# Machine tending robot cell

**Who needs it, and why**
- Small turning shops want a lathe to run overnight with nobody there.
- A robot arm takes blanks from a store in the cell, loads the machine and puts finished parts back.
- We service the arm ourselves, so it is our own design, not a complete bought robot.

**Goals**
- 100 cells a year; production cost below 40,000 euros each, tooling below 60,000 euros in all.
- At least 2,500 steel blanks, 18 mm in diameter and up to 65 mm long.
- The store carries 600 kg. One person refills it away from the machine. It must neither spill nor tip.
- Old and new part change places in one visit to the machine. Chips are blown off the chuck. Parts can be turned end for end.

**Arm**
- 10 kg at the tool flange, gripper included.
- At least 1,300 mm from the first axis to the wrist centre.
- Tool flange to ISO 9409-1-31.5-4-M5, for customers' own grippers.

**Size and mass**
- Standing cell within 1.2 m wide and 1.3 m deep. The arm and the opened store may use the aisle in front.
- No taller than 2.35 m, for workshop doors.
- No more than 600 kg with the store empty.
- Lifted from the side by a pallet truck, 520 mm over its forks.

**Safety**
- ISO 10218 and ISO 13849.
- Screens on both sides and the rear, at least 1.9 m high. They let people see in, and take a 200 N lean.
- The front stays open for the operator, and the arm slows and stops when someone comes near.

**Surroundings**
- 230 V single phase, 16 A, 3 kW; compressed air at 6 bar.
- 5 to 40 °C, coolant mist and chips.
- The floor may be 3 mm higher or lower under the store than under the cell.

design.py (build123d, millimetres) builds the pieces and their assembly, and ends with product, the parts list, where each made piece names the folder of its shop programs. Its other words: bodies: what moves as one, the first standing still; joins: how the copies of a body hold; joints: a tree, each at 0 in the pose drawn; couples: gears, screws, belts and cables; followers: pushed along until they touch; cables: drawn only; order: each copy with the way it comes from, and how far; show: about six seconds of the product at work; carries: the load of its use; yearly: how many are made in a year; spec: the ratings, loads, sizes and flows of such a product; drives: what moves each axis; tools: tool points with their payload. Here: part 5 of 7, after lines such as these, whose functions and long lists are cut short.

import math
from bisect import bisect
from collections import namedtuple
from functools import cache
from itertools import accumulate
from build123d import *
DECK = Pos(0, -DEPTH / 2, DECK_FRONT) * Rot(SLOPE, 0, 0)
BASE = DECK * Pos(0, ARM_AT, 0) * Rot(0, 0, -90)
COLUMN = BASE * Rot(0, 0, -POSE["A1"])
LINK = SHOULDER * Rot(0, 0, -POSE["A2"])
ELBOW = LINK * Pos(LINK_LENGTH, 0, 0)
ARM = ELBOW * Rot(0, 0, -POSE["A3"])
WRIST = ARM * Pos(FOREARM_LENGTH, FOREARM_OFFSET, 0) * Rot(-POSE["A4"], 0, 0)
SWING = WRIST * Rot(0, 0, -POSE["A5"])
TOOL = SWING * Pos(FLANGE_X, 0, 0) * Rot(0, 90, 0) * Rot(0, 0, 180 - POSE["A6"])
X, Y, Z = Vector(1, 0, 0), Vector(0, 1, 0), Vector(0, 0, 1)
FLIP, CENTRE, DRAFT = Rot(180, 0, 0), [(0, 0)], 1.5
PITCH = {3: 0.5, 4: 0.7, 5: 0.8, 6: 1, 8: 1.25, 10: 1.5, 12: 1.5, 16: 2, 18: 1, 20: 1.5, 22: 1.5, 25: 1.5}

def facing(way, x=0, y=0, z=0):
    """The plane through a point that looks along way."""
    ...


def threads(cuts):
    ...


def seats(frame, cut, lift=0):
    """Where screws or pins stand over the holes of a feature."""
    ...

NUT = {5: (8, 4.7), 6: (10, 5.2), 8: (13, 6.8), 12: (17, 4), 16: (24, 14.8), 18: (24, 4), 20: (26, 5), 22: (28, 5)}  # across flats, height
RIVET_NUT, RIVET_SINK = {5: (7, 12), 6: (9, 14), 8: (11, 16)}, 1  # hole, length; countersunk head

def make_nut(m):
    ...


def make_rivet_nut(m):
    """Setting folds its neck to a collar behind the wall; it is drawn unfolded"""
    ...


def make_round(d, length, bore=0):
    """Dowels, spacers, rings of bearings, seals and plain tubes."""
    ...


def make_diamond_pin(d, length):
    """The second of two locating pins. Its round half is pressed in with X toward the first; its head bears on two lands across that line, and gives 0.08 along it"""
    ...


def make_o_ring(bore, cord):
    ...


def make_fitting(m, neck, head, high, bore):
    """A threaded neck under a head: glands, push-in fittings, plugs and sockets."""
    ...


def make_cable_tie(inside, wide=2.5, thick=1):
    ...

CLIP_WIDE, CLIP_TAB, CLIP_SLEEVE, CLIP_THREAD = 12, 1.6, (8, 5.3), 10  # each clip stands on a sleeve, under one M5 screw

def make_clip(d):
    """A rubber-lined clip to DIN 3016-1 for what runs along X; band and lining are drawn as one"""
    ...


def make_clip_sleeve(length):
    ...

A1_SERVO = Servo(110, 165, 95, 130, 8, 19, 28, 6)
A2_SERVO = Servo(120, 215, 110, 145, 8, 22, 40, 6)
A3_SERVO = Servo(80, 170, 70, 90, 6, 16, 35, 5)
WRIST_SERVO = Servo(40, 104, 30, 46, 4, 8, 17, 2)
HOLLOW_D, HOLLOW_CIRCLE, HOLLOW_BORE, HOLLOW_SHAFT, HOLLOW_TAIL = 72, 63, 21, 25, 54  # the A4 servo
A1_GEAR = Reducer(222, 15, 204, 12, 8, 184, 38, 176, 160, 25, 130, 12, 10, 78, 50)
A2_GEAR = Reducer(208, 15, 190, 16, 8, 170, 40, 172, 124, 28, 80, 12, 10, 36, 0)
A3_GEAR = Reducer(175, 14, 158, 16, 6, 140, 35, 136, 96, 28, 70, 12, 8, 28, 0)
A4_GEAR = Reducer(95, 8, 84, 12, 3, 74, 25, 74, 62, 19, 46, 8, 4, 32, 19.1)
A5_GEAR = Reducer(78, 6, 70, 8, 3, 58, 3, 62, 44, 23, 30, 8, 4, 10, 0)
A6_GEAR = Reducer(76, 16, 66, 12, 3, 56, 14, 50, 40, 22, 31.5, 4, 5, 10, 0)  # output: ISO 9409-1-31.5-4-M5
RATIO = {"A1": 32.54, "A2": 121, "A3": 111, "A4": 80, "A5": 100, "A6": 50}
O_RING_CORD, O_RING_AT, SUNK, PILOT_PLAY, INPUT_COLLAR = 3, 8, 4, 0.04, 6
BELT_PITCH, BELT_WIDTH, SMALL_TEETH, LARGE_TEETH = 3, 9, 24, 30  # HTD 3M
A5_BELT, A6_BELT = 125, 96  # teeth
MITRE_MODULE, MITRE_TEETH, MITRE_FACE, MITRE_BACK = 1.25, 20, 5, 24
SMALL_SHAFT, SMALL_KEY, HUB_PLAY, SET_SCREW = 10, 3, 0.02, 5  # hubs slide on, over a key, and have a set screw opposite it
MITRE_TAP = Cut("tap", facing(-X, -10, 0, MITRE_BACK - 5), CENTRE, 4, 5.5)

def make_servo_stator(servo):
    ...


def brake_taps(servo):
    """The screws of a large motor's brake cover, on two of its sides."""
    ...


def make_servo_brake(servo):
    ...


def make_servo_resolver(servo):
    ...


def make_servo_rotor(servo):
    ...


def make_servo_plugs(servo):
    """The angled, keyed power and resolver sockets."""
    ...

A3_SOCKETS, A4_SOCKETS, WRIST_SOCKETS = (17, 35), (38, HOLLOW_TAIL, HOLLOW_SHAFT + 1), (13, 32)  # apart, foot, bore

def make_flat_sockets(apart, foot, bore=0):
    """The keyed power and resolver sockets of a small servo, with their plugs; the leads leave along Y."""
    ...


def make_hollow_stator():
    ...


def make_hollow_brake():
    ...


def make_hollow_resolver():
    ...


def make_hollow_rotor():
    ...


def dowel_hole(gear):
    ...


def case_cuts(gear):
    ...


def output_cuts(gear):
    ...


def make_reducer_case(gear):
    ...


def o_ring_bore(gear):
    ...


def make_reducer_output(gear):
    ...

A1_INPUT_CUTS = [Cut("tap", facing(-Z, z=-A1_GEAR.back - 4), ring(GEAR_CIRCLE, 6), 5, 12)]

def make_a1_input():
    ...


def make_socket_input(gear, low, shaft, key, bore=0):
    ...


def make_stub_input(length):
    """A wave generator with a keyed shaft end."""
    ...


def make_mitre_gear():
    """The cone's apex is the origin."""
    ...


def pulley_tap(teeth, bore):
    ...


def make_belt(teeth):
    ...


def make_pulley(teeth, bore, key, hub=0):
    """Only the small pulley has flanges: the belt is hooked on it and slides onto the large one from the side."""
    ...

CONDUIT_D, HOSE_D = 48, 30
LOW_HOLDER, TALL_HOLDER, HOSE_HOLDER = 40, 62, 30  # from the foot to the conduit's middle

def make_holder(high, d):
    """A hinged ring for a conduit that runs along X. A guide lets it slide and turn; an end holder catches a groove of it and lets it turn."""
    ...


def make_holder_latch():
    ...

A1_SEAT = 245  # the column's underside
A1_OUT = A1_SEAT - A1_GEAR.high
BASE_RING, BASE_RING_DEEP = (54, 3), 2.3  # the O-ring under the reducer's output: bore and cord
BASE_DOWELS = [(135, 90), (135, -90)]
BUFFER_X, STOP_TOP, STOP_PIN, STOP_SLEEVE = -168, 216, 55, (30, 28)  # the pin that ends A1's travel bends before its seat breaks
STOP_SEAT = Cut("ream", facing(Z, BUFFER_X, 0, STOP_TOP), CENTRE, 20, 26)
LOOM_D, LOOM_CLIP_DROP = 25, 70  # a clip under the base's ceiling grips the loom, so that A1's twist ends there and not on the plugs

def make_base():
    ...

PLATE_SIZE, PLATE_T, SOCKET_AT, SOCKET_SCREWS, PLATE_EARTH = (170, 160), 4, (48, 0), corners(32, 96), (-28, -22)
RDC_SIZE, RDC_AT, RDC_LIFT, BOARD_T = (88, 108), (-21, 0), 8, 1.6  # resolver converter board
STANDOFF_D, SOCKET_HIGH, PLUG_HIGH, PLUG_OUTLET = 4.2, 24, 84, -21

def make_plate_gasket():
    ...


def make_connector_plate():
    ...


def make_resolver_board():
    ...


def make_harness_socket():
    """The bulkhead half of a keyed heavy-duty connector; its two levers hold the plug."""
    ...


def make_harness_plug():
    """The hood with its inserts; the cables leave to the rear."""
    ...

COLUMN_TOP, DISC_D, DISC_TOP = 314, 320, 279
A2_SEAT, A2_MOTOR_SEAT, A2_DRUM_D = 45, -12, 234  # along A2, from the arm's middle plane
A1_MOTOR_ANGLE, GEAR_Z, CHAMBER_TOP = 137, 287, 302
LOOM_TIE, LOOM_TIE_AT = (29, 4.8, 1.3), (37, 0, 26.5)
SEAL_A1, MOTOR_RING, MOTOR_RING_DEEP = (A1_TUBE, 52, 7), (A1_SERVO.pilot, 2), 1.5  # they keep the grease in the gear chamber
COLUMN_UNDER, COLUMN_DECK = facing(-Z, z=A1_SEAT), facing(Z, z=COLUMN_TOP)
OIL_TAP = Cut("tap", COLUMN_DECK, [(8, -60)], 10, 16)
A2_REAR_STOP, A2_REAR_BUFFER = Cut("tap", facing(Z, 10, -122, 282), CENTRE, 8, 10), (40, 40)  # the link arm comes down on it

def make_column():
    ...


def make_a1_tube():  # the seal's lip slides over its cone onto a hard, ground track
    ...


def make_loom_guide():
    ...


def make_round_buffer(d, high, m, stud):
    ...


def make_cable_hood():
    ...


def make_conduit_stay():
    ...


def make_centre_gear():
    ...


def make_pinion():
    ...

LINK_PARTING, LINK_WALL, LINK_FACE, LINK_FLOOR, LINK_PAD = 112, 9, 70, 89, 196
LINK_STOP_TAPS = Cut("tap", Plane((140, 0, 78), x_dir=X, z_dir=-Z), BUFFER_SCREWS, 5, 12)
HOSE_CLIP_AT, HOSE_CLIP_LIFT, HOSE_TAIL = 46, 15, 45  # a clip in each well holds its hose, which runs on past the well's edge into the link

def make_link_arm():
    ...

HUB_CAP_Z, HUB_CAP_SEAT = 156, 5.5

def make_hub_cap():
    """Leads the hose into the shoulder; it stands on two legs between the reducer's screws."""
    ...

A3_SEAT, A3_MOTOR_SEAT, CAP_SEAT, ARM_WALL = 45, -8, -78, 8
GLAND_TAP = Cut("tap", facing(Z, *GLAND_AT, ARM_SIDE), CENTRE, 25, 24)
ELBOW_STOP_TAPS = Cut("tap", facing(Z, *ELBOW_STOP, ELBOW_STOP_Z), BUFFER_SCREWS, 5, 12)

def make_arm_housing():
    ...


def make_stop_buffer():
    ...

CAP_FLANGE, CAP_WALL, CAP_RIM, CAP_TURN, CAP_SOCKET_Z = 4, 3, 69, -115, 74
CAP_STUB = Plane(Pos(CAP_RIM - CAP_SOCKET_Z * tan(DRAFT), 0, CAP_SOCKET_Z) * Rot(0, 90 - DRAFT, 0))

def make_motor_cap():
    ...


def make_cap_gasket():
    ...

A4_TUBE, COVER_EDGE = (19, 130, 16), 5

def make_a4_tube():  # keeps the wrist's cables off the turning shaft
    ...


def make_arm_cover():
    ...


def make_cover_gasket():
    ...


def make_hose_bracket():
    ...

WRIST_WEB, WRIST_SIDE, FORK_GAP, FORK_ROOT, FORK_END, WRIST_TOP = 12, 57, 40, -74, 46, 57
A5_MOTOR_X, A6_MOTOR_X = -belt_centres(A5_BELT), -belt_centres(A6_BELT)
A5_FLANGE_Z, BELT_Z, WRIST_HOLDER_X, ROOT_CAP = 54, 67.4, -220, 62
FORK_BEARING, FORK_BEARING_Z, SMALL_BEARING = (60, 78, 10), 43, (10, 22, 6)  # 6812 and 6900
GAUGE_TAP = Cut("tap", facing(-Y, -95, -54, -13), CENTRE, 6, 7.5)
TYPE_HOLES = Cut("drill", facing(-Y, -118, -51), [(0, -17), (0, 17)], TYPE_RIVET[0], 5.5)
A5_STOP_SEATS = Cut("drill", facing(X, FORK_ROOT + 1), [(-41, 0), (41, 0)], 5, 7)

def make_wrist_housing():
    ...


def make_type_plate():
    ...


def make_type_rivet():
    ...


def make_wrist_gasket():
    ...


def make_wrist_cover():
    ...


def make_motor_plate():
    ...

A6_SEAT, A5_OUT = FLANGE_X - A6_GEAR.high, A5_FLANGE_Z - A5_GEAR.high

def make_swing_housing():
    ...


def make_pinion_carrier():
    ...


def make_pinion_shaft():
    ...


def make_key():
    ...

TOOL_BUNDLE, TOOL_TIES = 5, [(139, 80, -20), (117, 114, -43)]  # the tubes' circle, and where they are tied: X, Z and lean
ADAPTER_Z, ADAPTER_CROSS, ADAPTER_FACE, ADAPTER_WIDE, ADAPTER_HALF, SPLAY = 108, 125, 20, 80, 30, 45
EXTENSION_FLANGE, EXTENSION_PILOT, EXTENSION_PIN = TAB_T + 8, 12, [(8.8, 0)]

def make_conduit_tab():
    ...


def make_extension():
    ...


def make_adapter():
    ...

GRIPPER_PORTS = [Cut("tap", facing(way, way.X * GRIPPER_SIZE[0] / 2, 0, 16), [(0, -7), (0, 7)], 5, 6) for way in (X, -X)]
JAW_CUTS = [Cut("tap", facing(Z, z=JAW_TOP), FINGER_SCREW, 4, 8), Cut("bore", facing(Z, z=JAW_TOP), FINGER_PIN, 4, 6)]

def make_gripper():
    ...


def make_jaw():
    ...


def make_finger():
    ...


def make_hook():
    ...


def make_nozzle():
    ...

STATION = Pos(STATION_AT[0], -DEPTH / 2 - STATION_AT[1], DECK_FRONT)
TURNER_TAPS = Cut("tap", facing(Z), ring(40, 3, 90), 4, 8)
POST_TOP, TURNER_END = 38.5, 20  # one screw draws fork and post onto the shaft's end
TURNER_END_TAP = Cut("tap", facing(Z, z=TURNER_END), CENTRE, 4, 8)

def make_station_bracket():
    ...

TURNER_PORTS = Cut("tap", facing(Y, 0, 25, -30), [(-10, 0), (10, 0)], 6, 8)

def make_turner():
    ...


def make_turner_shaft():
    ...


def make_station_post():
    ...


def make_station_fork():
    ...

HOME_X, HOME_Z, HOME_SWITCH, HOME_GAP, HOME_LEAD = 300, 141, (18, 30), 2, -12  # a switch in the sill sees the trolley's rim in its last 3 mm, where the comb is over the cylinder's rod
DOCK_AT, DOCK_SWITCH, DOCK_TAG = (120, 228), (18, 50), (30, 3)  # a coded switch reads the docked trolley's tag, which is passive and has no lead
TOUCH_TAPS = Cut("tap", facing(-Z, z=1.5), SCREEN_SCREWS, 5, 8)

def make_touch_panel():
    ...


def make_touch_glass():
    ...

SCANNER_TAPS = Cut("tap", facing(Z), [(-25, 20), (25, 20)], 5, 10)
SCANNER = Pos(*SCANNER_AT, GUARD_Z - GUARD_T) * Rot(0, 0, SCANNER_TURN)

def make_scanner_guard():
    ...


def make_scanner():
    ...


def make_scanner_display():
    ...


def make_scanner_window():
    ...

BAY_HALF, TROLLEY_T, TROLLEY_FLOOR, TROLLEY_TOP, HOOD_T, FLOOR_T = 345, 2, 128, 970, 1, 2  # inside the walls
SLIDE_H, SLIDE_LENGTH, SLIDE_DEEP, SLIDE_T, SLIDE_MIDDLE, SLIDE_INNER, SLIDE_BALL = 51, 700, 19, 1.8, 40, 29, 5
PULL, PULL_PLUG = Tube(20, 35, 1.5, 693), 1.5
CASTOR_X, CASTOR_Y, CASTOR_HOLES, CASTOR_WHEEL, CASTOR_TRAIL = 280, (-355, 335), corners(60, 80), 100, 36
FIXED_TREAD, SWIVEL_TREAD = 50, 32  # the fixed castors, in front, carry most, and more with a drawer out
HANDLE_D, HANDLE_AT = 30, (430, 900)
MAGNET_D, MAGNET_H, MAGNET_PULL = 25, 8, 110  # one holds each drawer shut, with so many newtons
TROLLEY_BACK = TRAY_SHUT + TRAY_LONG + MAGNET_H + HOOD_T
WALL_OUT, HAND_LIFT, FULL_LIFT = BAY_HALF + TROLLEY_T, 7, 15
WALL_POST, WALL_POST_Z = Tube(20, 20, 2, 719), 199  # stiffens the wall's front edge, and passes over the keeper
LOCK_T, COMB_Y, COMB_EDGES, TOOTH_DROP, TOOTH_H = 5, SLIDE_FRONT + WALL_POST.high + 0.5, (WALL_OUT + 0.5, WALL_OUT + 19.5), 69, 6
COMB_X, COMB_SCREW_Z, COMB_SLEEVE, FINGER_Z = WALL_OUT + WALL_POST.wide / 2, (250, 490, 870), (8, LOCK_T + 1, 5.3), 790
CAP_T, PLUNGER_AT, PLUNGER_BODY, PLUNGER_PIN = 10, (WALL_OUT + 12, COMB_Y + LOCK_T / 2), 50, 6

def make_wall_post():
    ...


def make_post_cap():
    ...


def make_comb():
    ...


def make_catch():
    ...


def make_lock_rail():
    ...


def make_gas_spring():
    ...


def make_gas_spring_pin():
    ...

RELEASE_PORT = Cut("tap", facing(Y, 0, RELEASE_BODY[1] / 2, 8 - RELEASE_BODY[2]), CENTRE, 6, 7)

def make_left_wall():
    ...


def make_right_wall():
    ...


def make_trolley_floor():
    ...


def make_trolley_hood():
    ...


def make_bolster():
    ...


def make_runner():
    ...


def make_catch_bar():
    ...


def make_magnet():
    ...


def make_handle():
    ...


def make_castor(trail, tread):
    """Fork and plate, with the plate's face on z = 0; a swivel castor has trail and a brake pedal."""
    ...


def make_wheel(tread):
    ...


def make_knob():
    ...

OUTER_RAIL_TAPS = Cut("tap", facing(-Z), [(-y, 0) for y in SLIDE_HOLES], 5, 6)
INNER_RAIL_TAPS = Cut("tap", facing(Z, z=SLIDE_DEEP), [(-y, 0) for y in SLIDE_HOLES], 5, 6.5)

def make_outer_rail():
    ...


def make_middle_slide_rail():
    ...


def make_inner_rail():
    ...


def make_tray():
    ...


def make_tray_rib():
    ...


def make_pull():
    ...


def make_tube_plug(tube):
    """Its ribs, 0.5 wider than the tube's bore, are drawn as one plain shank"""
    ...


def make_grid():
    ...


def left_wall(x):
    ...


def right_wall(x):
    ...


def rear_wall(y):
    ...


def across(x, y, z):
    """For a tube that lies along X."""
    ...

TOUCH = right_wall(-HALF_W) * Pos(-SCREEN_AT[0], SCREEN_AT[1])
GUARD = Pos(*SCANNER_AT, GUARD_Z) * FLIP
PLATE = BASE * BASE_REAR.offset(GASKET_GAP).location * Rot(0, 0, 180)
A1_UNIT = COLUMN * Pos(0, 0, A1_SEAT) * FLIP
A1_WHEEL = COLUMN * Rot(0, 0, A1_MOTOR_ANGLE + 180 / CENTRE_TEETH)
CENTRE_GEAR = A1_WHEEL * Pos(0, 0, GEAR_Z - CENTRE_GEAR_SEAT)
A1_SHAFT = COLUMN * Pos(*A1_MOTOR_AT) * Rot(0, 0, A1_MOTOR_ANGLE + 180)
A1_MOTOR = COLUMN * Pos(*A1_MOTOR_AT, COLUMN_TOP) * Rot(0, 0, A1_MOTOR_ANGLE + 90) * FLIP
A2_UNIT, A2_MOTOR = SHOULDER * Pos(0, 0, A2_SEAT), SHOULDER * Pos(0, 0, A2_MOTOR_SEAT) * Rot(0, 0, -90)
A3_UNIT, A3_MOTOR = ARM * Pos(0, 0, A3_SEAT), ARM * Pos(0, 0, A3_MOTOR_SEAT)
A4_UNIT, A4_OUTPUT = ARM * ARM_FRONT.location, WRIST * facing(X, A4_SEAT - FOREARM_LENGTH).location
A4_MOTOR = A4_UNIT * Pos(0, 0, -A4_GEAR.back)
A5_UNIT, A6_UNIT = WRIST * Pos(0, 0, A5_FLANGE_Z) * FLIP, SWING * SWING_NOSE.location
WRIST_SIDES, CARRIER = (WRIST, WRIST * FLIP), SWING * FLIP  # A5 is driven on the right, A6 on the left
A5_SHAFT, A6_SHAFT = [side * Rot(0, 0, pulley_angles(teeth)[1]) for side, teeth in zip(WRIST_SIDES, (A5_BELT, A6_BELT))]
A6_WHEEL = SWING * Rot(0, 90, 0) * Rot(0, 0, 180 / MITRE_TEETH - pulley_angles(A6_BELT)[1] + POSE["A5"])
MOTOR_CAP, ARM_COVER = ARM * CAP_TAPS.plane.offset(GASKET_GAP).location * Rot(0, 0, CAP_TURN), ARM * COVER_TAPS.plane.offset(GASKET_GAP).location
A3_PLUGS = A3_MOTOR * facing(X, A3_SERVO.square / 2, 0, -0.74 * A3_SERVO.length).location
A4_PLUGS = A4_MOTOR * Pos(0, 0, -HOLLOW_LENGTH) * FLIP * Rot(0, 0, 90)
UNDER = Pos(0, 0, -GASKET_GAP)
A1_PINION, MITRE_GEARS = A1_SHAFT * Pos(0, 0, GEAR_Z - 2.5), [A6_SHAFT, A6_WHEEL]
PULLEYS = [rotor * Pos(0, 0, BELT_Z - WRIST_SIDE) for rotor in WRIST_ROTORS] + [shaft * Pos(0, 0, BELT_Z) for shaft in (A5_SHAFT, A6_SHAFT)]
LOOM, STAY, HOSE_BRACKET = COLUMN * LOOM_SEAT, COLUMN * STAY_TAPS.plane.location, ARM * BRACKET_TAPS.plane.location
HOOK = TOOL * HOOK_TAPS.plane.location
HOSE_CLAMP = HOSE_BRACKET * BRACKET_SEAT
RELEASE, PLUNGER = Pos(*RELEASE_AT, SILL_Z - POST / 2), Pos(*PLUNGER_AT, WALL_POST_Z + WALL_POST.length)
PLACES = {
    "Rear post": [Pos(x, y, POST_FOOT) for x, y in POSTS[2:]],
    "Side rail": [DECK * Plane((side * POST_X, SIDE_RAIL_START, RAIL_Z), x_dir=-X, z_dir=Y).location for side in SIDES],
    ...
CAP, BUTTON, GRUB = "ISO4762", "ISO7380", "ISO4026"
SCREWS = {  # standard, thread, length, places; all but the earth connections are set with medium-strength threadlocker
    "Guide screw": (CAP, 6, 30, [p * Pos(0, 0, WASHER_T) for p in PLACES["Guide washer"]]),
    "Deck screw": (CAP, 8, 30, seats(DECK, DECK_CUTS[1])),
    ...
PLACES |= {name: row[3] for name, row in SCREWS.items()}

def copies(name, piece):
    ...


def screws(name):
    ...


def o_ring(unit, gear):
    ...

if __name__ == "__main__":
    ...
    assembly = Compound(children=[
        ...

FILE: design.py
        TOUCH * make_touch_panel(),  # Touch panel-1
        TOUCH * make_touch_glass(),  # Touch panel glass-1
        GUARD * make_scanner_guard(),  # Scanner guard-1
        SCANNER * make_scanner(),  # Scanner-1
        SCANNER * make_scanner_window(),  # Scanner window-1
        SCANNER * make_scanner_display(),  # Scanner display-1
        DECK * make_station_bracket(),  # Station bracket-1
        STATION * make_turner(),  # Turner case-1
        STATION * make_turner_shaft(),  # Turner shaft-1
        STATION * make_station_post(),  # Station post-1
        STATION * Pos(0, 0, POST_TOP) * Rot(0, 0, -30) * make_station_fork(),  # Station fork-1
        left_wall(WALL_OUT) * make_left_wall(),  # Left wall-1
        right_wall(WALL_OUT) * make_right_wall(),  # Right wall-1
        *copies("Wall post", make_wall_post()),  # Wall post
        PLACES["Wall post"][0] * Pos(0, 0, WALL_POST.length) * make_tube_plug(WALL_POST),  # Post plug-1
        PLUNGER * make_post_cap(),  # Post cap-1
        PLUNGER * make_gas_spring(),  # Gas spring-1
        PLUNGER * make_gas_spring_pin(),  # Gas spring pin-1
        rear_wall(COMB_Y + LOCK_T) * Pos(0, FULL_LIFT) * make_comb(),  # Lock comb-1
        *copies("Comb rivet nut", make_rivet_nut(5)),  # Comb rivet nut
        *copies("Comb sleeve", make_round(*COMB_SLEEVE)),  # Comb sleeve
        *copies("Comb washer", make_round(15, 1.2, 5.3)),  # Comb washer
        Pos(0, 0, TROLLEY_FLOOR) * make_trolley_floor(),  # Trolley floor-1
        Pos(0, 0, TROLLEY_TOP) * FLIP * make_trolley_hood(),  # Trolley hood-1
        *copies("Bolster", make_bolster()),  # Bolster
        *copies("Outrigger", make_runner()),  # Outrigger
        Plane((0, TROLLEY_BACK, 0), x_dir=-X, z_dir=Y).location * make_catch_bar(),  # Catch bar-1
        *copies("Drawer magnet", make_magnet()),  # Drawer magnet
        *copies("Magnet nut", make_nut(5)),  # Magnet nut
        Pos(*DOCK_AT, TROLLEY_TOP) * make_round(*DOCK_TAG),  # Trolley tag-1
        across(-BAY_HALF, *HANDLE_AT) * make_handle(),  # Trolley handle-1
        *copies("Fixed castor fork", make_castor(0, FIXED_TREAD)),  # Fixed castor fork
        *copies("Fixed castor wheel", make_wheel(FIXED_TREAD)),  # Fixed castor wheel
        *copies("Swivel castor fork", make_castor(CASTOR_TRAIL, SWIVEL_TREAD)),  # Swivel castor fork
        *copies("Swivel castor wheel", make_wheel(SWIVEL_TREAD)),  # Swivel castor wheel
        *copies("Castor nut", make_nut(8)),  # Castor nut
        *copies("Lock knob", make_knob()),  # Lock knob
        *copies("Slide outer rail", make_outer_rail()),  # Slide outer rail
        *copies("Slide middle rail", make_middle_slide_rail()),  # Slide middle rail
        *copies("Slide inner rail", make_inner_rail()),  # Slide inner rail
        *copies("Drawer tray", make_tray()),  # Drawer tray
        *copies("Tray rib", make_tray_rib()),  # Tray rib
        *copies("Drawer rail", make_pull()),  # Drawer rail
        *copies("Drawer catch", make_catch()),  # Drawer catch
        *copies("Lock rail", make_lock_rail()),  # Lock rail
        *copies("Rail plug", make_tube_plug(PULL)),  # Rail plug
        *copies("Grid plate", make_grid()),  # Grid plate
        BASE * make_base(),  # Base-1
        BASE * Pos(*BASE_DOWELS[0], -12) * make_round(10, 24),  # Base dowel-1
        BASE * Pos(*BASE_DOWELS[1], -12) * Rot(0, 0, 90) * make_diamond_pin(10, 24),  # Base diamond pin-1
        *copies("Base washer", make_round(30, 3, 17)),  # Base washer
        *copies("Base nut", make_nut(16)),  # Base nut
        BASE * STOP_SEAT.plane.offset(-STOP_SEAT.depth).location * make_round(STOP_SEAT.size, STOP_PIN),  # A1 stop dowel-1
        BASE * STOP_SEAT.plane.location * make_round(*STOP_SLEEVE, STOP_SEAT.size - 0.4),  # A1 buffer-1
        BASE * Pos(0, 0, A1_OUT - BASE_RING_DEEP / 2) * make_o_ring(*BASE_RING),  # Base O-ring-1
        PLATE * UNDER * make_plate_gasket(),  # Plate gasket-1
        PLATE * make_connector_plate(),  # Connector plate-1
        PLATE * Pos(*SOCKET_AT, PLATE_T) * make_harness_socket(),  # Harness socket-1
        PLATE * Pos(*SOCKET_AT, PLATE_T) * make_harness_plug(),  # Harness plug-1
        *copies("Resolver board standoff", make_round(STANDOFF_D, RDC_LIFT, 3)),  # Resolver board standoff
        PLATE * Pos(*RDC_AT, PLATE_T - RDC_LIFT) * FLIP * make_resolver_board(),  # Resolver board-1
        BASE * make_a1_tube(),  # A1 cable tube-1
        A1_UNIT * make_reducer_case(A1_GEAR),  # A1 reducer case-1
        BASE * Pos(0, 0, A1_SEAT) * FLIP * make_reducer_output(A1_GEAR),  # A1 reducer output-1
        A1_WHEEL * Pos(0, 0, A1_SEAT) * FLIP * make_a1_input(),  # A1 reducer input-1
        o_ring(A1_UNIT, A1_GEAR),  # A1 O-ring-1
        CENTRE_GEAR * make_centre_gear(),  # Centre gear-1
        A1_PINION * make_pinion(),  # A1 pinion-1
        COLUMN * make_column(),  # Column-1
        COLUMN * Pos(0, 0, CHAMBER_TOP) * make_round(SEAL_A1[1], SEAL_A1[2], SEAL_A1[0]),  # A1 shaft seal-1
        seats(COLUMN, OIL_TAP)[0] * make_fitting(10, 9, 14, 5, 0),  # Oil plug-1
        A1_MOTOR * Pos(0, 0, MOTOR_RING_DEEP / 2) * make_o_ring(*MOTOR_RING),  # Motor O-ring-1
        A1_MOTOR * make_servo_stator(A1_SERVO),  # A1 motor stator-1
        A1_MOTOR * make_servo_brake(A1_SERVO),  # A1 motor brake-1
        A1_MOTOR * make_servo_resolver(A1_SERVO),  # A1 motor resolver-1
        A1_MOTOR * make_servo_plugs(A1_SERVO),  # A1 motor sockets-1
        A1_SHAFT * Pos(0, 0, COLUMN_TOP) * FLIP * make_servo_rotor(A1_SERVO),  # A1 motor rotor-1
        COLUMN * COLUMN_DECK.location * make_cable_hood(),  # Cable hood-1

        LOOM * make_loom_guide(),  # Loom guide-1
        LOOM * facing(X, *LOOM_TIE_AT).location * Rot(0, 0, 45) * make_cable_tie(*LOOM_TIE),  # Loom tie-1
        *copies("Loom clip sleeve", make_clip_sleeve(LOOM_CLIP_DROP)),  # Loom clip sleeve
        *copies("Loom clip", make_clip(LOOM_D)),  # Loom clip
        *copies("Hose clip sleeve", make_clip_sleeve(HOSE_CLIP_LIFT)),  # Hose clip sleeve
        *copies("Hose clip", make_clip(HOSE_D)),  # Hose clip
        STAY * make_conduit_stay(),  # Conduit stay-1
        COLUMN * A2_REAR_STOP.plane.location * make_round_buffer(*A2_REAR_BUFFER, 8, 9),  # A2 rear buffer-1
        A2_UNIT * make_reducer_case(A2_GEAR),  # A2 reducer case-1
        LINK * Pos(0, 0, A2_SEAT) * make_reducer_output(A2_GEAR),  # A2 reducer output-1
        A2_UNIT * Rot(0, 0, -90) * make_socket_input(A2_GEAR, -50, A2_SERVO.shaft, A2_SERVO.key),  # A2 reducer input-1
        o_ring(A2_UNIT, A2_GEAR),  # A2 O-ring-1
        A2_MOTOR * make_servo_stator(A2_SERVO),  # A2 motor stator-1
        A2_MOTOR * make_servo_brake(A2_SERVO),  # A2 motor brake-1
        A2_MOTOR * make_servo_resolver(A2_SERVO),  # A2 motor resolver-1
        A2_MOTOR * make_servo_plugs(A2_SERVO),  # A2 motor sockets-1
        A2_MOTOR * make_servo_rotor(A2_SERVO),  # A2 motor rotor-1
        LINK * make_link_arm(),  # Link arm-1
        LINK * LINK_STOP_TAPS.plane.location * make_stop_buffer(),  # A2 buffer-1
        LINK * Pos(*dowel_hole(A2_GEAR)[0], LINK_FACE + 10) * FLIP * make_diamond_pin(6, 14),  # A2 dowel-1
        ELBOW * Pos(*dowel_hole(A3_GEAR)[0], LINK_FACE + 10) * FLIP * make_diamond_pin(5, 14),  # A3 dowel-1
        LINK * Pos(0, 0, HUB_CAP_Z) * make_hub_cap(),  # Hub cap-1
        A3_UNIT * make_reducer_case(A3_GEAR),  # A3 reducer case-1
        ELBOW * Pos(0, 0, A3_SEAT) * make_reducer_output(A3_GEAR),  # A3 reducer output-1
        A3_UNIT * make_socket_input(A3_GEAR, -45, A3_SERVO.shaft, A3_SERVO.key),  # A3 reducer input-1
        o_ring(A3_UNIT, A3_GEAR),  # A3 O-ring-1
        A3_MOTOR * make_servo_stator(A3_SERVO),  # A3 motor stator-1
        A3_MOTOR * make_servo_brake(A3_SERVO),  # A3 motor brake-1
        A3_MOTOR * make_servo_resolver(A3_SERVO),  # A3 motor resolver-1
        A3_MOTOR * make_servo_rotor(A3_SERVO),  # A3 motor rotor-1
        A3_PLUGS * make_flat_sockets(*A3_SOCKETS),  # A3 motor sockets-1
        ARM * make_arm_housing(),  # Arm housing-1
        MOTOR_CAP * UNDER * make_cap_gasket(),  # Cap gasket-1
        MOTOR_CAP * make_motor_cap(),  # Motor cap-1
        MOTOR_CAP * CAP_STUB.location * make_fitting(20, 12, 26, 24, 12),  # User socket-1
        MOTOR_CAP * CAP_STUB.offset(-CAP_WALL).location * FLIP * make_nut(20),  # Socket nut-1
        ARM * ELBOW_STOP_TAPS.plane.location * make_stop_buffer(),  # A3 buffer-1
        ARM_COVER * UNDER * make_cover_gasket(),  # Cover gasket-1
        ARM_COVER * make_arm_cover(),  # Arm cover-1
        seats(ARM, GLAND_TAP)[0] * make_fitting(25, 12, 36, 24, 20),  # Forearm gland-1
        HOSE_BRACKET * make_hose_bracket(),  # Hose bracket-1
        HOSE_CLAMP * make_holder(HOSE_HOLDER, HOSE_D),  # Hose clamp-1
        A4_UNIT * make_reducer_case(A4_GEAR),  # A4 reducer case-1
        A4_OUTPUT * make_reducer_output(A4_GEAR),  # A4 reducer output-1
        A4_UNIT * make_socket_input(A4_GEAR, -24, HOLLOW_SHAFT, 3, HOLLOW_BORE),  # A4 reducer input-1
        A4_MOTOR * make_hollow_stator(),  # A4 motor stator-1
        A4_MOTOR * make_hollow_brake(),  # A4 motor brake-1
        A4_MOTOR * make_hollow_resolver(),  # A4 motor resolver-1
        A4_MOTOR * make_hollow_rotor(),  # A4 motor rotor-1
        A4_PLUGS * make_flat_sockets(*A4_SOCKETS),  # A4 motor sockets-1
        A4_OUTPUT * Pos(0, 0, A4_GEAR.high - A4_TUBE[1]) * make_a4_tube(),  # A4 cable tube-1
        WRIST * make_wrist_housing(),  # Wrist housing-1
        WRIST * facing(-X, FORK_ROOT - 0.5).location * make_round(ROOT_CAP, 7),  # Root cap-1
        *copies("Motor plate", make_motor_plate()),  # Motor plate
        *copies("Wrist motor stator", make_servo_stator(WRIST_SERVO)),  # Wrist motor stator
        *copies("Wrist motor brake", make_servo_brake(WRIST_SERVO)),  # Wrist motor brake
        *copies("Wrist motor resolver", make_servo_resolver(WRIST_SERVO)),  # Wrist motor resolver
        *copies("Wrist motor rotor", make_servo_rotor(WRIST_SERVO)),  # Wrist motor rotor
        *copies("Wrist motor sockets", make_flat_sockets(*WRIST_SOCKETS)),  # Wrist motor sockets
        *copies("A5 buffer", make_round_buffer(14, 3, A5_STOP_SEATS.size + 0.3, 5)),  # A5 buffer
        seats(WRIST, GAUGE_TAP)[0] * make_fitting(6, 6, 10, 14, 0),  # Gauge cartridge-1
        WRIST * TYPE_HOLES.plane.location * make_type_plate(),  # Type plate-1
        *copies("Type plate rivet", make_type_rivet()),  # Type plate rivet
        *copies("Motor pulley", make_pulley(SMALL_TEETH, WRIST_SERVO.shaft, WRIST_SERVO.key)),  # Motor pulley
        PULLEYS[2] * make_pulley(LARGE_TEETH, SMALL_SHAFT, SMALL_KEY),  # A5 pulley-1
        PULLEYS[3] * make_pulley(LARGE_TEETH, SMALL_SHAFT, SMALL_KEY, 5),  # A6 pulley-1
        WRIST_SIDES[0] * Pos(A5_MOTOR_X, 0, BELT_Z) * make_belt(A5_BELT),  # A5 belt-1
        WRIST_SIDES[1] * Pos(A6_MOTOR_X, 0, BELT_Z) * make_belt(A6_BELT),  # A6 belt-1
        *copies("Wrist gasket", make_wrist_gasket()),  # Wrist gasket
        *copies("Wrist cover", make_wrist_cover()),  # Wrist cover
        A5_UNIT * make_reducer_case(A5_GEAR),  # A5 reducer case-1
        SWING * Pos(0, 0, A5_FLANGE_Z) * FLIP * make_reducer_output(A5_GEAR),  # A5 reducer output-1
        A5_SHAFT * Pos(0, 0, A5_FLANGE_Z) * FLIP * make_stub_input(20),  # A5 reducer input-1
        SWING * make_swing_housing(),  # Swing housing-1
        CARRIER * Pos(0, 0, FORK_BEARING_Z) * make_round(69, FORK_BEARING[2], FORK_BEARING[0]),  # Fork bearing inner ring-1
        CARRIER * Pos(0, 0, FORK_BEARING_Z) * make_round(FORK_BEARING[1], FORK_BEARING[2], 69.1),  # Fork bearing outer ring-1
        CARRIER * make_pinion_carrier(),  # Pinion carrier-1
        *copies("Pinion bearing inner ring", make_round(13.8, SMALL_BEARING[2], SMALL_BEARING[0])),  # Pinion bearing inner ring
        *copies("Pinion bearing outer ring", make_round(SMALL_BEARING[1], SMALL_BEARING[2], 13.9)),  # Pinion bearing outer ring
        A6_SHAFT * make_pinion_shaft(),  # Pinion shaft-1
        *copies("Pinion key", make_key()),  # Pinion key
        *copies("Mitre gear", make_mitre_gear()),  # Mitre gear
        A6_UNIT * make_reducer_case(A6_GEAR),  # A6 reducer case-1
        TOOL * Pos(0, 0, -A6_GEAR.high) * make_reducer_output(A6_GEAR),  # A6 reducer output-1
        A6_WHEEL * Pos(0, 0, A6_SEAT) * make_stub_input(48),  # A6 reducer input-1
        *copies("Conduit holder", make_holder(LOW_HOLDER, CONDUIT_D)),  # Conduit holder
        *copies("Conduit holder latch", make_holder_latch()),  # Conduit holder latch
        *copies("Tall holder", make_holder(TALL_HOLDER, CONDUIT_D)),  # Tall holder
        *copies("Tall holder latch", make_holder_latch()),  # Tall holder latch
        *copies("Holder nut", make_nut(5)),  # Holder nut
        TOOL * Pos(*dowel_hole(A6_GEAR)[0], EXTENSION_FLANGE) * FLIP * make_diamond_pin(5, 20),  # Flange dowel-1
        TOOL * make_conduit_tab(),  # Conduit tab-1
        TOOL * make_extension(),  # Extension-1
        TOOL * Pos(*EXTENSION_PIN[0], ADAPTER_Z - 5) * make_round(3, 10),  # Adapter dowel-1
        TOOL * make_adapter(),  # Angle adapter-1
        *copies("Gripper body", make_gripper()),  # Gripper body
        *copies("Gripper dowel", make_round(4, 12)),  # Gripper dowel
        *copies("Gripper diamond pin", make_diamond_pin(4, 12)),  # Gripper diamond pin
        *copies("Gripper jaw", make_jaw()),  # Gripper jaw
        *copies("Finger dowel", make_round(4, 12)),  # Finger dowel
        *copies("Finger", make_finger()),  # Finger
        HOOK * make_hook(),  # Drawer hook-1
        *copies("Nozzle", make_nozzle()),  # Nozzle
        *copies("Air fitting", make_fitting(5, 4, 8, 14, 2.5)),  # Air fitting
        *copies("Cable tie", make_cable_tie(2 * TOOL_BUNDLE + 3.6)),  # Cable tie
        *screws("Guide screw"),  # Guide screw
        *screws("Deck screw"),  # Deck screw
        *screws("Shelf screw"),  # Shelf screw
        *screws("Rear panel screw"),  # Rear panel screw
        *screws("Panel unit screw"),  # Panel unit screw
        *screws("Fan screw"),  # Fan screw
        *screws("Outlet screw"),  # Outlet screw
        *screws("Release screw"),  # Release screw
        *screws("Comb screw"),  # Comb screw
        *screws("Stile screw"),  # Stile screw
        *screws("Corner screw"),  # Corner screw
        *screws("Band screw"),  # Band screw
        *screws("Hatch screw"),  # Hatch screw
        *screws("Light screw"),  # Light screw
        *screws("Touch panel screw"),  # Touch panel screw
        *screws("Guard screw"),  # Guard screw
        *screws("Scanner screw"),  # Scanner screw
        *screws("Station screw"),  # Station screw
        *screws("Turner screw"),  # Turner screw
        *screws("Fork screw"),  # Fork screw
        *screws("Castor bolt"),  # Castor bolt
        *screws("Slide screw"),  # Slide screw
        *screws("Tray screw"),  # Tray screw
        *screws("Base bolt"),  # Base bolt
        *screws("Earth screw"),  # Earth screw
        *screws("Bonding screw"),  # Bonding screw
        *screws("Connector plate screw"),  # Connector plate screw
        *screws("Plug screw"),  # Plug screw
        *screws("Resolver board screw"),  # Resolver board screw
        *screws("Centre gear screw"),  # Centre gear screw
        *screws("A1 case screw"),  # A1 case screw
        *screws("A1 output screw"),  # A1 output screw
        *screws("A1 motor screw"),  # A1 motor screw
        *screws("Pinion screw"),  # Pinion screw
        *screws("Loom guide screw"),  # Loom guide screw
        *screws("Loom clip screw"),  # Loom clip screw
        *screws("Hose clip screw"),  # Hose clip screw
        *screws("Hood screw"),  # Hood screw
        *screws("Stay screw"),  # Stay screw
        *screws("A2 case screw"),  # A2 case screw
        *screws("A2 motor screw"),  # A2 motor screw
        *screws("Brake cover screw"),  # Brake cover screw
        *screws("A2 output screw"),  # A2 output screw
        *screws("A2 buffer screw"),  # A2 buffer screw
        *screws("Hub cap screw"),  # Hub cap screw
        *screws("A3 output screw"),  # A3 output screw
        *screws("A3 case screw"),  # A3 case screw
        *screws("A3 motor screw"),  # A3 motor screw
        *screws("Motor cap screw"),  # Motor cap screw
        *screws("A3 buffer screw"),  # A3 buffer screw
        *screws("Arm cover screw"),  # Arm cover screw
        *screws("Blanking screw"),  # Blanking screw
        *screws("Hose bracket screw"),  # Hose bracket screw
        *screws("A4 motor screw"),  # A4 motor screw
        *screws("A4 case screw"),  # A4 case screw
        *screws("A4 output screw"),  # A4 output screw
        *screws("A5 case screw"),  # A5 case screw
        *screws("A5 output screw"),  # A5 output screw
        *screws("Carrier screw"),  # Carrier screw
        *screws("Swing corner screw"),  # Swing corner screw
        *screws("A6 case screw"),  # A6 case screw
        *screws("Wrist motor screw"),  # Wrist motor screw
        *screws("Motor plate screw"),  # Motor plate screw
        *screws("Wrist cover screw"),  # Wrist cover screw
        *screws("Pulley screw"),  # Pulley screw
        *screws("Mitre gear screw"),  # Mitre gear screw
        *screws("Holder screw"),  # Holder screw
        *screws("Tab holder screw"),  # Tab holder screw
        *screws("Flange screw"),  # Flange screw
        *screws("Adapter screw"),  # Adapter screw
        *screws("Gripper screw"),  # Gripper screw
        *screws("Finger screw"),  # Finger screw
        *screws("Hook screw"),  # Hook screw
    ])


# ---------------------------------------------------------------- the product
def every(*names):
    """All copies of these pieces; a name that ends in a number is one copy."""
    return [copy for name in names for copy in ([name] if name.rpartition("-")[2].isdigit() else some(name, *range(1, len(PLACES.get(name, [0])) + 1)))]


def some(name, *numbers):
    return [f"{name}-{n}" for n in numbers]


def xyz(vector, digits=3):
    return [round(value, digits) for value in vector]


def way_of(frame, way=Z):
    return (frame * Pos(way)).position - frame.position


def made(material, finish, *names):
    return {name: {"folder": name.lower().replace(" ", "_"), "material": material, "finish": finish} for name in names}


def bought(title, material, finish, grams, taps=()):
    """grams: the mass of each part of the unit."""
    entry = {"bought": title, "material": material, "finish": finish}
    return {name: entry | {"grams": mass} | ({"threads": [t | {"from": xyz(t["from"]), "to": xyz(t["to"])} for t in taps]} if taps else {}) for name, mass in grams.items()}


def thread(male, m, start, end):
    return [{"male": male, "d": m, "pitch": PITCH[m], "from": (0, 0, start), "to": (0, 0, end)}]


def standard(title, *names):
    return {name: {"bought": title} for name in names}


def diamond_pin(name, d, length, grams):
    return bought(f"diamond locating pin {d} x {length}, hardened and ground, press-fit shank p6", "steel", "steel", {name: grams})


def rivet_nuts(m, *names):
    hole, length = RIVET_NUT[m]
    return bought(f"countersunk rivet nut M{m}, {hole} x {length}", "steel", "zinc steel", {f"{name} rivet nut": m - 3 for name in names}, thread(False, m, m + 0.5 - length, -length))


def motor(name, title, stator, brake, resolver, rotor, sockets, brake_cuts=()):
    title += " with 24 V holding brake and resolver"
    return (bought(title, "steel", "black paint", {f"{name} stator": stator, f"{name} resolver": resolver}) | bought(title, "steel", "black paint", {f"{name} brake": brake}, threads(brake_cuts))
            | bought(title, "steel", "steel", {f"{name} rotor": rotor}) | bought(title, "brass", "nickel", {f"{name} sockets": sockets}))


def reducer(axis, gear, kind, finish, case, output, shaft, shaft_cuts=()):
    title = f"{kind} reducer {RATIO[axis]}:1, greased, with main bearing and seals, flange {gear.flange}"
    return (bought(title, "steel", finish, {f"{axis} reducer case": case}, threads(case_cuts(gear)))
            | bought(title, "steel", "steel" if gear == A6_GEAR else finish, {f"{axis} reducer output": output}, threads(output_cuts(gear)))
            | bought(title, "steel", "steel", {f"{axis} reducer input": shaft}, threads(shaft_cuts)))


STEEL, SHEET, STAINLESS = "mild steel S235", "steel DC01", "stainless steel 304"
ORANGE, BLACK, WHITE, GRAPHITE = "#f25c12 paint", "black paint", "white paint", "#262628 paint"
SLIDE = f"ball-bearing drawer slide {SLIDE_H} x {SLIDE_DEEP} x {SLIDE_LENGTH}, full extension with hold-out detent, 120 kg a pair"
GRIPPER, TURNER = "parallel gripper with double-acting air cylinder, grip spring and position sensor, 6 bar, 6 mm a jaw", "pneumatic rotary actuator 6 bar, 180 degrees"
PAINTED = ("A2 case screw", "A3 case screw", "A3 output screw", "Swing corner screw")  # with the arm
LOW_RING, TALL_RING = "conduit holder 48, low, with a sliding or a swivel insert", "conduit holder 48, tall, with a sliding insert"
CONTROLLER_UNIT = "six-axis robot controller 230 V 16 A with brake outputs, safe torque off, safe monitoring of axis ranges, zones and speed, and its latched 40 A motor plug"
PENDANT_UNIT = "teach pendant 24 V with emergency stop, enabling switch, mode key, reset, holder and 5 m of cable"
RELEASE_UNIT, GAS_SPRING = "compact air cylinder 20 x 30 with long rod and return spring, 6 bar", "threaded gas spring M16 x 50, 10 mm stroke, 100 N"
FAN_UNIT, FILTER_UNIT = "axial fan 120 x 120 x 38 with solid corners, 24 V 7 W, 185 m3/h", "fan filter 120, grille with a mat of class G3"
FOOT_UNIT = "levelling foot M16 x 90, captive and turning in a base with a lug for a floor anchor"
SCANNER_UNIT, TOUCH_UNIT = "safety laser scanner 24 V 7 W", "touch panel 12 inch 24 V 15 W"
PIECES = {
    **made(STEEL, WHITE, "Scanner post", "Front post", "Rear post", "Side rail", "Cross rail", "Middle rail", "Low rail", "Sill", "Foot plate", "Locator"),
    **made(SHEET, WHITE, "Left skin", "Right skin", "Front surround", "Shelf", "Bulkhead", "Rear panel"),
    **made(SHEET, BLACK, "Left frame", "Rear frame", "Panel box"),
    **made(SHEET, "#b9b9b9 paint", "Screen cap"),
    **made(STEEL, "#b9b9b9 paint", "Scanner guard"),
    **made(STEEL, BLACK, "Right frame", "Hatch tab", "Front stile", "Rear stile", "Stile foot", "Connector plate", "Conduit stay", "Hose bracket"),
    **made("PC", "#242426 plastic", "Left pane", "Right pane", "Rear pane", "Hatch"),
    **made("acrylic", "#8dff6e plastic", "Diffuser"),
    **made("FR4", "green", "Light board", "Resolver board"),
    **made("acetal (POM)", "black plastic", "Trolley guide"),
    **made("aluminium 6061-T6", "aluminium", "Deck", "Extension", "Angle adapter"),
    **made("aluminium 5052-H32", "aluminium", "Station bracket"),
    **made("aluminium 5052-H32", GRAPHITE, "Grid plate"),
    **made(STAINLESS, "stainless steel", "Station fork", "Conduit tab", "Motor plate"),
    **made("structural steel S355", "zinc steel", "Drawer hook", "Lock comb"),
    **made(STEEL, "blackened steel", "Nozzle", "Station post"),
    **made(SHEET, GRAPHITE, "Left wall", "Right wall", "Trolley floor", "Trolley hood", "Catch bar", "Drawer tray"),
    **made(STEEL, GRAPHITE, "Trolley handle", "Bolster", "Drawer rail", "Wall post", "Post cap", "Drawer catch", "Lock rail"),
    **made("cast iron", BLACK, "Base"),
    **made("aluminium A356", ORANGE, "Column", "Link arm", "Arm housing", "Wrist housing", "Swing housing"),
    **made("ABS", "#f25c12 plastic", "Motor cap"),
    **made("PA12", ORANGE, "Arm cover", "Wrist cover"),
    **made("PA12", "black plastic", "Cable hood", "Hub cap"),
    **made("rubber NBR", "black rubber", "Plate gasket", "Cap gasket", "Cover gasket", "Wrist gasket"),
    **made("case-hardening steel 16MnCr5", "steel", "Centre gear", "A1 pinion"),
    **made("alloy steel 42CrMo4", "steel", "Pinion shaft", "Pinion carrier", "A1 cable tube"),
    **made(STAINLESS, "stainless steel", "A4 cable tube"),
    **made("alloy steel 42CrMo4", "blackened steel", "Finger"),
    **made(SHEET, GRAPHITE, "Tray rib"),
    **made(STEEL, GRAPHITE, "Outrigger"),
    **made(STEEL, WHITE, "Trolley keeper"),
    **made("PA12", "black plastic", "Loom guide"),
    **motor("A1 motor", "AC servo motor 230 V 1.5 kW", 3400, 1100, 350, 1200, 150, brake_taps(A1_SERVO)),
    **motor("A2 motor", "AC servo motor 230 V 2 kW", 4700, 1500, 450, 1800, 150, brake_taps(A2_SERVO)),
    **motor("A3 motor", "AC servo motor 230 V 750 W", 1700, 550, 200, 650, 20),
    **motor("A4 motor", "hollow shaft AC servo motor 230 V 200 W", 650, 220, 100, 230, 20),
    **motor("Wrist motor", "AC servo motor 230 V 150 W", 380, 130, 50, 110, 15),
    **reducer("A1", A1_GEAR, "hollow cycloidal", BLACK, 7500, 2900, 800, A1_INPUT_CUTS),
    **reducer("A2", A2_GEAR, "cycloidal", ORANGE, 7000, 2300, 300),
    **reducer("A3", A3_GEAR, "cycloidal", ORANGE, 4600, 1300, 170),
    **reducer("A4", A4_GEAR, "hollow strain wave", BLACK, 850, 330, 90),
    **reducer("A5", A5_GEAR, "flat strain wave", BLACK, 380, 210, 20),
    **reducer("A6", A6_GEAR, "flat strain wave", BLACK, 520, 160, 35),
    **bought(f"timing pulley HTD 3M, {SMALL_TEETH} teeth, flanged", "aluminium", "aluminium", {"Motor pulley": 12}, threads([pulley_tap(SMALL_TEETH, WRIST_SERVO.shaft)])),
    **bought(f"timing pulley HTD 3M, {LARGE_TEETH} teeth", "aluminium", "aluminium", {"A5 pulley": 15}, threads([pulley_tap(LARGE_TEETH, SMALL_SHAFT)])),
    **bought(f"timing pulley HTD 3M, {LARGE_TEETH} teeth, with hub", "aluminium", "aluminium", {"A6 pulley": 16}, threads([pulley_tap(LARGE_TEETH, SMALL_SHAFT)])),
    **bought(f"timing belt HTD {A5_BELT * BELT_PITCH}-3M-{BELT_WIDTH}", "rubber", "black rubber", {"A5 belt": 9}),
    **bought(f"timing belt HTD {A6_BELT * BELT_PITCH}-3M-{BELT_WIDTH}", "rubber", "black rubber", {"A6 belt": 7}),
    **bought(f"mitre gear, module {MITRE_MODULE}, {MITRE_TEETH} teeth, hardened and lapped", "steel", "steel", {"Mitre gear": 28}, threads([MITRE_TAP])),
    **bought("parallel key DIN 6885 A 3 x 3 x 10", "steel", "steel", {"Pinion key": 0.7}),
    **bought("ball bearing 6812-2RS", "steel", "steel", {"Fork bearing inner ring": 50, "Fork bearing outer ring": 55}),
    **standard("BEARING 6900", "Pinion bearing inner ring", "Pinion bearing outer ring"),
    **{f"{axis} O-ring": {"bought": f"ORING {o_ring_bore(gear)}x{O_RING_CORD}"} for axis, gear in (("A1", A1_GEAR), ("A2", A2_GEAR), ("A3", A3_GEAR))},
    **{f"{name} O-ring": {"bought": f"ORING {bore}x{cord}"} for name, (bore, cord) in (("Base", BASE_RING), ("Motor", MOTOR_RING))},
    **bought("radial shaft seal 40 x 52 x 7 NBR", "rubber NBR", "black rubber", {"A1 shaft seal": 14}),
    **bought("end cover 62 x 7 NBR", "rubber NBR", "black rubber", {"Root cap": 24}),
    **bought("buffer sleeve 30 x 20 x 28", "rubber", "black rubber", {"A1 buffer": 13}),
    **bought("stop buffer 22 x 50 x 15 with steel sleeves for its screws", "rubber", "black rubber", {"A2 buffer": 20, "A3 buffer": 20}),
    **bought("round buffer 40 x 40 with stud M8", "rubber", "black rubber", {"A2 rear buffer": 70}, thread(True, 8, 0, -9)),
    **bought("push-in buffer 14 x 3", "rubber", "black rubber", {"A5 buffer": 0.7}),
    **bought("gauge cartridge M6 with cap, for mastering", "steel", "nickel", {"Gauge cartridge": 9}, thread(True, 6, 0, -6)),
    **bought("type plate 40 x 14 x 0.5, anodised", "aluminium", "black paint", {"Type plate": 0.7}),
    **bought("round-head grooved pin ISO 8746 2 x 5", "steel", "nickel", {"Type plate rivet": 0.2}),
    **bought("screw plug M10 with seal", "steel", "zinc steel", {"Oil plug": 11}, thread(True, 10, 0, -9)),
    **bought("heavy-duty connector, socket with locking levers and plug with hood: 40 A contacts for A1 and A2, 16 A for A3 to A6, signal and air inserts", "aluminium", "#8b8f92 paint", {"Harness socket": 190, "Harness plug": 280}),
    **bought("circular socket M20 for the user's signals", "brass", "nickel", {"User socket": 55}, thread(True, 20, 0, -12)),
    **bought("conduit gland M25", "brass", "nickel", {"Forearm gland": 70}, thread(True, 25, 0, -12)),
    **bought(LOW_RING, "PA6", "black plastic", {"Conduit holder": 85}),
    **bought(LOW_RING, "aluminium", "aluminium", {"Conduit holder latch": 10}),
    **bought(TALL_RING, "PA6", "black plastic", {"Tall holder": 100}),
    **bought(TALL_RING, "aluminium", "aluminium", {"Tall holder latch": 10}),
    **bought("conduit holder 30", "PA6", "black plastic", {"Hose clamp": 50}),
    **bought("cable tie 100 x 2.5", "PA6", "white plastic", {"Cable tie": 0.2}),
    **bought("cable tie 200 x 4.8, 220 N", "PA6", "black plastic", {"Loom tie": 1}),
    **bought(f"rubber-lined cable clip DIN 3016-1, {LOOM_D} x {CLIP_WIDE}", "steel", "black rubber", {"Loom clip": 11}),
    **bought(f"rubber-lined cable clip DIN 3016-1, {HOSE_D} x {CLIP_WIDE}", "steel", "black rubber", {"Hose clip": 13}),
    **bought(f"spacer sleeve 8 x 5.3 x {LOOM_CLIP_DROP}", "steel", "zinc steel", {"Loom clip sleeve": 15.5}),
    **bought(f"spacer sleeve 8 x 5.3 x {HOSE_CLIP_LIFT}", "steel", "blackened steel", {"Hose clip sleeve": 3.3}),
    **bought(GRIPPER, "aluminium", "#6a6a6c paint", {"Gripper body": 240}, threads(GRIPPER_PORTS)),
    **bought(GRIPPER, "steel", "steel", {"Gripper jaw": 25}, threads(JAW_CUTS)),
    **bought(TURNER, "aluminium", "aluminium", {"Turner case": 280}, threads([TURNER_TAPS, TURNER_PORTS])),
    **bought(TURNER, "steel", "steel", {"Turner shaft": 70}, threads([TURNER_END_TAP])),
    **bought("push-in fitting M5 for 4 mm tube", "brass", "nickel", {"Air fitting": 4}, thread(True, 5, 0, -4)),
    **bought("push-in fitting M6 for 6 mm tube", "brass", "nickel", {"Tube fitting": 7}, thread(True, 6, 0, -6)),
    **bought("bulkhead push-in fitting M12 x 1.5 for 8 mm tube", "brass", "nickel", {"Air inlet": 30}, thread(True, 12, 0, -12)),
    **bought("lock nut M12 x 1.5", "brass", "nickel", {"Inlet nut": 5}, thread(False, 12, 0, NUT[12][1])),
    **bought("cable gland M20 with strain relief", "PA6", "black plastic", {"Mains gland": 12, "Signal gland": 12}, thread(True, 20, 0, -10)),
    **bought("circular socket M20, 12 poles, 24 V", "brass", "nickel", {"Machine socket": 55, "Pendant socket": 55}, thread(True, 20, 0, -12)),
    **bought("lock nut M20 x 1.5", "brass", "nickel", {"Gland nut": 9, "Socket nut": 9}, thread(False, 20, 0, NUT[20][1])),
    **bought("emergency stop button 22 mm, twist release, 2 NC", "PA6", "#c0281e plastic", {"Emergency stop": 60}, thread(True, 22, 0, -14)),
    **bought("main switch 230 V 20 A, two poles, lockable", "PA6", "#c0281e plastic", {"Main switch": 110}, thread(True, 22, 0, -14)),
    **bought("lock nut M22 x 1.5", "PA6", "black plastic", {"Switch nut": 3}, thread(False, 22, 0, NUT[22][1])),
    **bought(CONTROLLER_UNIT, "steel", "#3a3a3c paint", {"Robot controller": 9800}),
    **bought(CONTROLLER_UNIT, "aluminium", "#8b8f92 paint", {"Motor plug": 240}),
    **bought(PENDANT_UNIT, "PC", "#3a3a3c plastic", {"Pendant": 1100, "Pendant holder": 200}),
    **bought(PENDANT_UNIT, "PA6", "#c0281e plastic", {"Pendant stop": 10}),
    **bought(RELEASE_UNIT, "aluminium", "aluminium", {"Release cylinder": 190}, threads([RELEASE_PORT])),
    **bought(RELEASE_UNIT, "steel", "steel", {"Release rod": 80}),
    **bought(GAS_SPRING, "steel", "blackened steel", {"Gas spring": 60}, thread(True, 16, PLUNGER_BODY, 0)),
    **bought(GAS_SPRING, "steel", "steel", {"Gas spring pin": 7}),

    **bought("valve block 24 V, five 5/2 solenoid valves with exhaust throttles", "aluminium", "aluminium", {"Valve block": 720}),
    **bought("filter regulator 6 bar with lockable shut-off and dump valve, and pressure switch", "aluminium", "aluminium", {"Filter regulator": 450}),
    **bought(FAN_UNIT, "PBT-GF30", "black plastic", {"Fan frame": 190, "Fan rotor": 124}),
    **bought(FILTER_UNIT, "ABS", "black plastic", {"Filter guard": 55}),
    **bought(FILTER_UNIT, "felt", "white felt", {"Filter mat": 3}),
    **bought("top-hat rail TH 35-7.5", "steel", "zinc steel", {"Top-hat rail": 90}),
    **bought("rail power supply 230 V to 24 V 10 A", "aluminium", "aluminium", {"Power supply": 620}),
    **bought("safety logic controller 24 V, two channels", "PC", "#f0c000 plastic", {"Safety controller": 450}),
    **bought("network switch 24 V, five ports", "PC", "grey plastic", {"Network switch": 180}),
    **bought("circuit breaker 230 V 16 A, two poles, with residual-current trip", "PA6", "light grey plastic", {"Breaker": 220}),
    **bought("earth terminal blocks 4 mm2 for three conductors, three off, bridged by their rail", "PA6", "#c8d232 plastic", {"Earth terminals": 45}),
    **bought("ring terminal M5, insulated", "copper", "nickel", {"Ring terminal": 1.5}),
    **bought("serrated lock washer DIN 6798 A 5.3", "steel", "zinc steel", {"Serrated washer": 0.3}),
    **bought("coded safety switch M18 x 1, 24 V, 15 mm range", "brass", "nickel", {"Dock switch": 70}, thread(True, 18, DOCK_SWITCH[1], 0)),
    **bought("inductive proximity switch M18 x 1, short, flush, 24 V, 5 mm range", "brass", "nickel", {"Home switch": 35}, thread(True, 18, HOME_SWITCH[1], 0)),
    **bought("lock nut M18 x 1", "brass", "nickel", {"Dock switch nut": 8, "Home switch nut": 8}, thread(False, 18, 0, NUT[18][1])),
    **bought("coded tag 30 x 3 for the safety switch", "PA6", "black plastic", {"Trolley tag": 3}),
    **bought(TOUCH_UNIT, "aluminium", "#a4a6a9 paint", {"Touch panel": 1900}, threads([TOUCH_TAPS])),
    **bought(TOUCH_UNIT, "glass", "#0c0c0e plastic", {"Touch panel glass": 170}),
    **bought(SCANNER_UNIT, "aluminium", "#f0cc00 paint", {"Scanner": 900}, threads([SCANNER_TAPS])),
    **bought(SCANNER_UNIT, "PC", "#0c0c0e plastic", {"Scanner window": 220, "Scanner display": 20}),
    **bought("split cable entry 60 with strain relief, five cables", "rubber", "black rubber", {"Deck grommet": 65}),
    **bought("cable bush 14", "rubber", "black rubber", {"Screen grommet": 2}),
    **bought("membrane cable bush 24", "rubber", "black rubber", {"Bay bush": 4}),
    **bought("ribbed plug for 35 x 20 tube", "LDPE", "black plastic", {"Rail plug": 3}),
    **bought("ribbed plug for 20 x 20 tube", "LDPE", "black plastic", {"Post plug": 2}),
    **bought("cable bush 12", "rubber", "black rubber", {"Post grommet": 1, "Sill grommet": 1}),
    **bought("spacer sleeve 9 x 6.4 x 14", "steel", "zinc steel", {"Guide sleeve": 3.5}),
    **bought("spacer sleeve 8 x 5.3 x 6", "steel", "zinc steel", {"Comb sleeve": 1.3}),
    **bought("large washer DIN 9021 M4", "steel", "blackened steel", {"Hatch washer": 0.8}),
    **bought("large washer DIN 9021 M5", "steel", "zinc steel", {"Comb washer": 1.5}),
    **bought("large washer DIN 9021 M6", "steel", "zinc steel", {"Pane washer": 2.8}),
    **bought(FOOT_UNIT, "steel", "zinc steel", {"Levelling foot": 135}, thread(True, 16, 90, 23)),
    **bought(FOOT_UNIT, "steel", "zinc steel", {"Foot base": 420}),
    **bought("fixed castor 100 x 50 polyurethane on cast iron, 128 high, 500 kg", "steel", "zinc steel", {"Fixed castor fork": 800}),
    **bought("fixed castor 100 x 50 polyurethane on cast iron, 128 high, 500 kg", "cast iron", "black rubber", {"Fixed castor wheel": 1100}),
    **bought("swivel castor with brake 100 x 32 polyurethane, 300 kg", "steel", "zinc steel", {"Swivel castor fork": 720}),
    **bought("swivel castor with brake 100 x 32 polyurethane, 300 kg", "PA6", "black plastic", {"Swivel castor wheel": 200}),
    **bought("star knob 40 with steel stud M6 x 16", "PA6", "black plastic", {"Lock knob": 23}, thread(True, 6, 0, -16)),
    **bought(f"pot magnet {MAGNET_D} x {MAGNET_H} with stud M5, {MAGNET_PULL} N", "steel", "nickel", {"Drawer magnet": 30}, thread(True, 5, 0, -8)),
    **rivet_nuts(8, "Deck"),
    **rivet_nuts(6, "Post", "Guide"),
    **rivet_nuts(5, "Panel", "Sill", "Comb"),
    **bought(SLIDE, "steel", "zinc steel", {"Slide outer rail": 800}, threads([OUTER_RAIL_TAPS])),
    **bought(SLIDE, "steel", "zinc steel", {"Slide middle rail": 790}),
    **bought(SLIDE, "steel", "zinc steel", {"Slide inner rail": 470}, threads([INNER_RAIL_TAPS])),
    **standard("ISO4032 M16", "Foot nut", "Base nut"),
    **standard("ISO7089 M16", "Base washer"),
    **standard("ISO7089 M6", "Guide washer"),
    **standard("ISO4032 M8", "Castor nut"),
    **standard("ISO4032 M5", "Earth nut", "Magnet nut", "Holder nut"),
    **standard("CLINCH M5", "Shelf nut", "Panel nut"),
    **standard("CLINCH M4", "Vent nut"),
    "Hatch nut": {"bought": "CLINCH M4", "finish": BLACK},
    **standard("STUD M5x12", "Earth stud"),
    **standard("DIN1587 M6", "Corner nut", "Band nut"),
    **standard("STANDOFF M3x8", "Light standoff", "Resolver board standoff"),
    **{f"{name} dowel": {"bought": f"ISO2338 {size}"} for name, size in (("Base", "10x24"), ("A1 stop", f"20x{STOP_PIN}"), ("Adapter", "3x10"), ("Finger", "4x12"), ("Gripper", "4x12"))},
    **diamond_pin("Base diamond pin", 10, 24, 12),
    **diamond_pin("A2 dowel", 6, 14, 2.5),
    **diamond_pin("A3 dowel", 5, 14, 1.8),
    **diamond_pin("Flange dowel", 5, 20, 2.5),
    **diamond_pin("Gripper diamond pin", 4, 12, 1),
    **{name: {"bought": f"{kind} M{m}x{length}", "finish": ORANGE if name in PAINTED else "zinc steel" if kind == BUTTON and name != "Hatch screw" else "blackened steel"} for name, (kind, m, length, _) in SCREWS.items()},
}


def servo(name, *more):
    return every(*[f"{name} {part}" for part in ("stator", "brake", "resolver", "sockets", *more)])


def holder(n):
    """The conduit's holders, each with its two screws: four low, two tall, and the hose's."""
    parts = [f"Conduit holder-{n}", f"Conduit holder latch-{n}"] if n < 5 else [f"Tall holder-{n - 4}", f"Tall holder latch-{n - 4}"] if n < 7 else ["Hose clamp-1"]
    pair = n - (n > 4)
    return parts + (every("Tab holder screw") if n == 4 else some("Holder screw", 2 * pair - 1, 2 * pair))
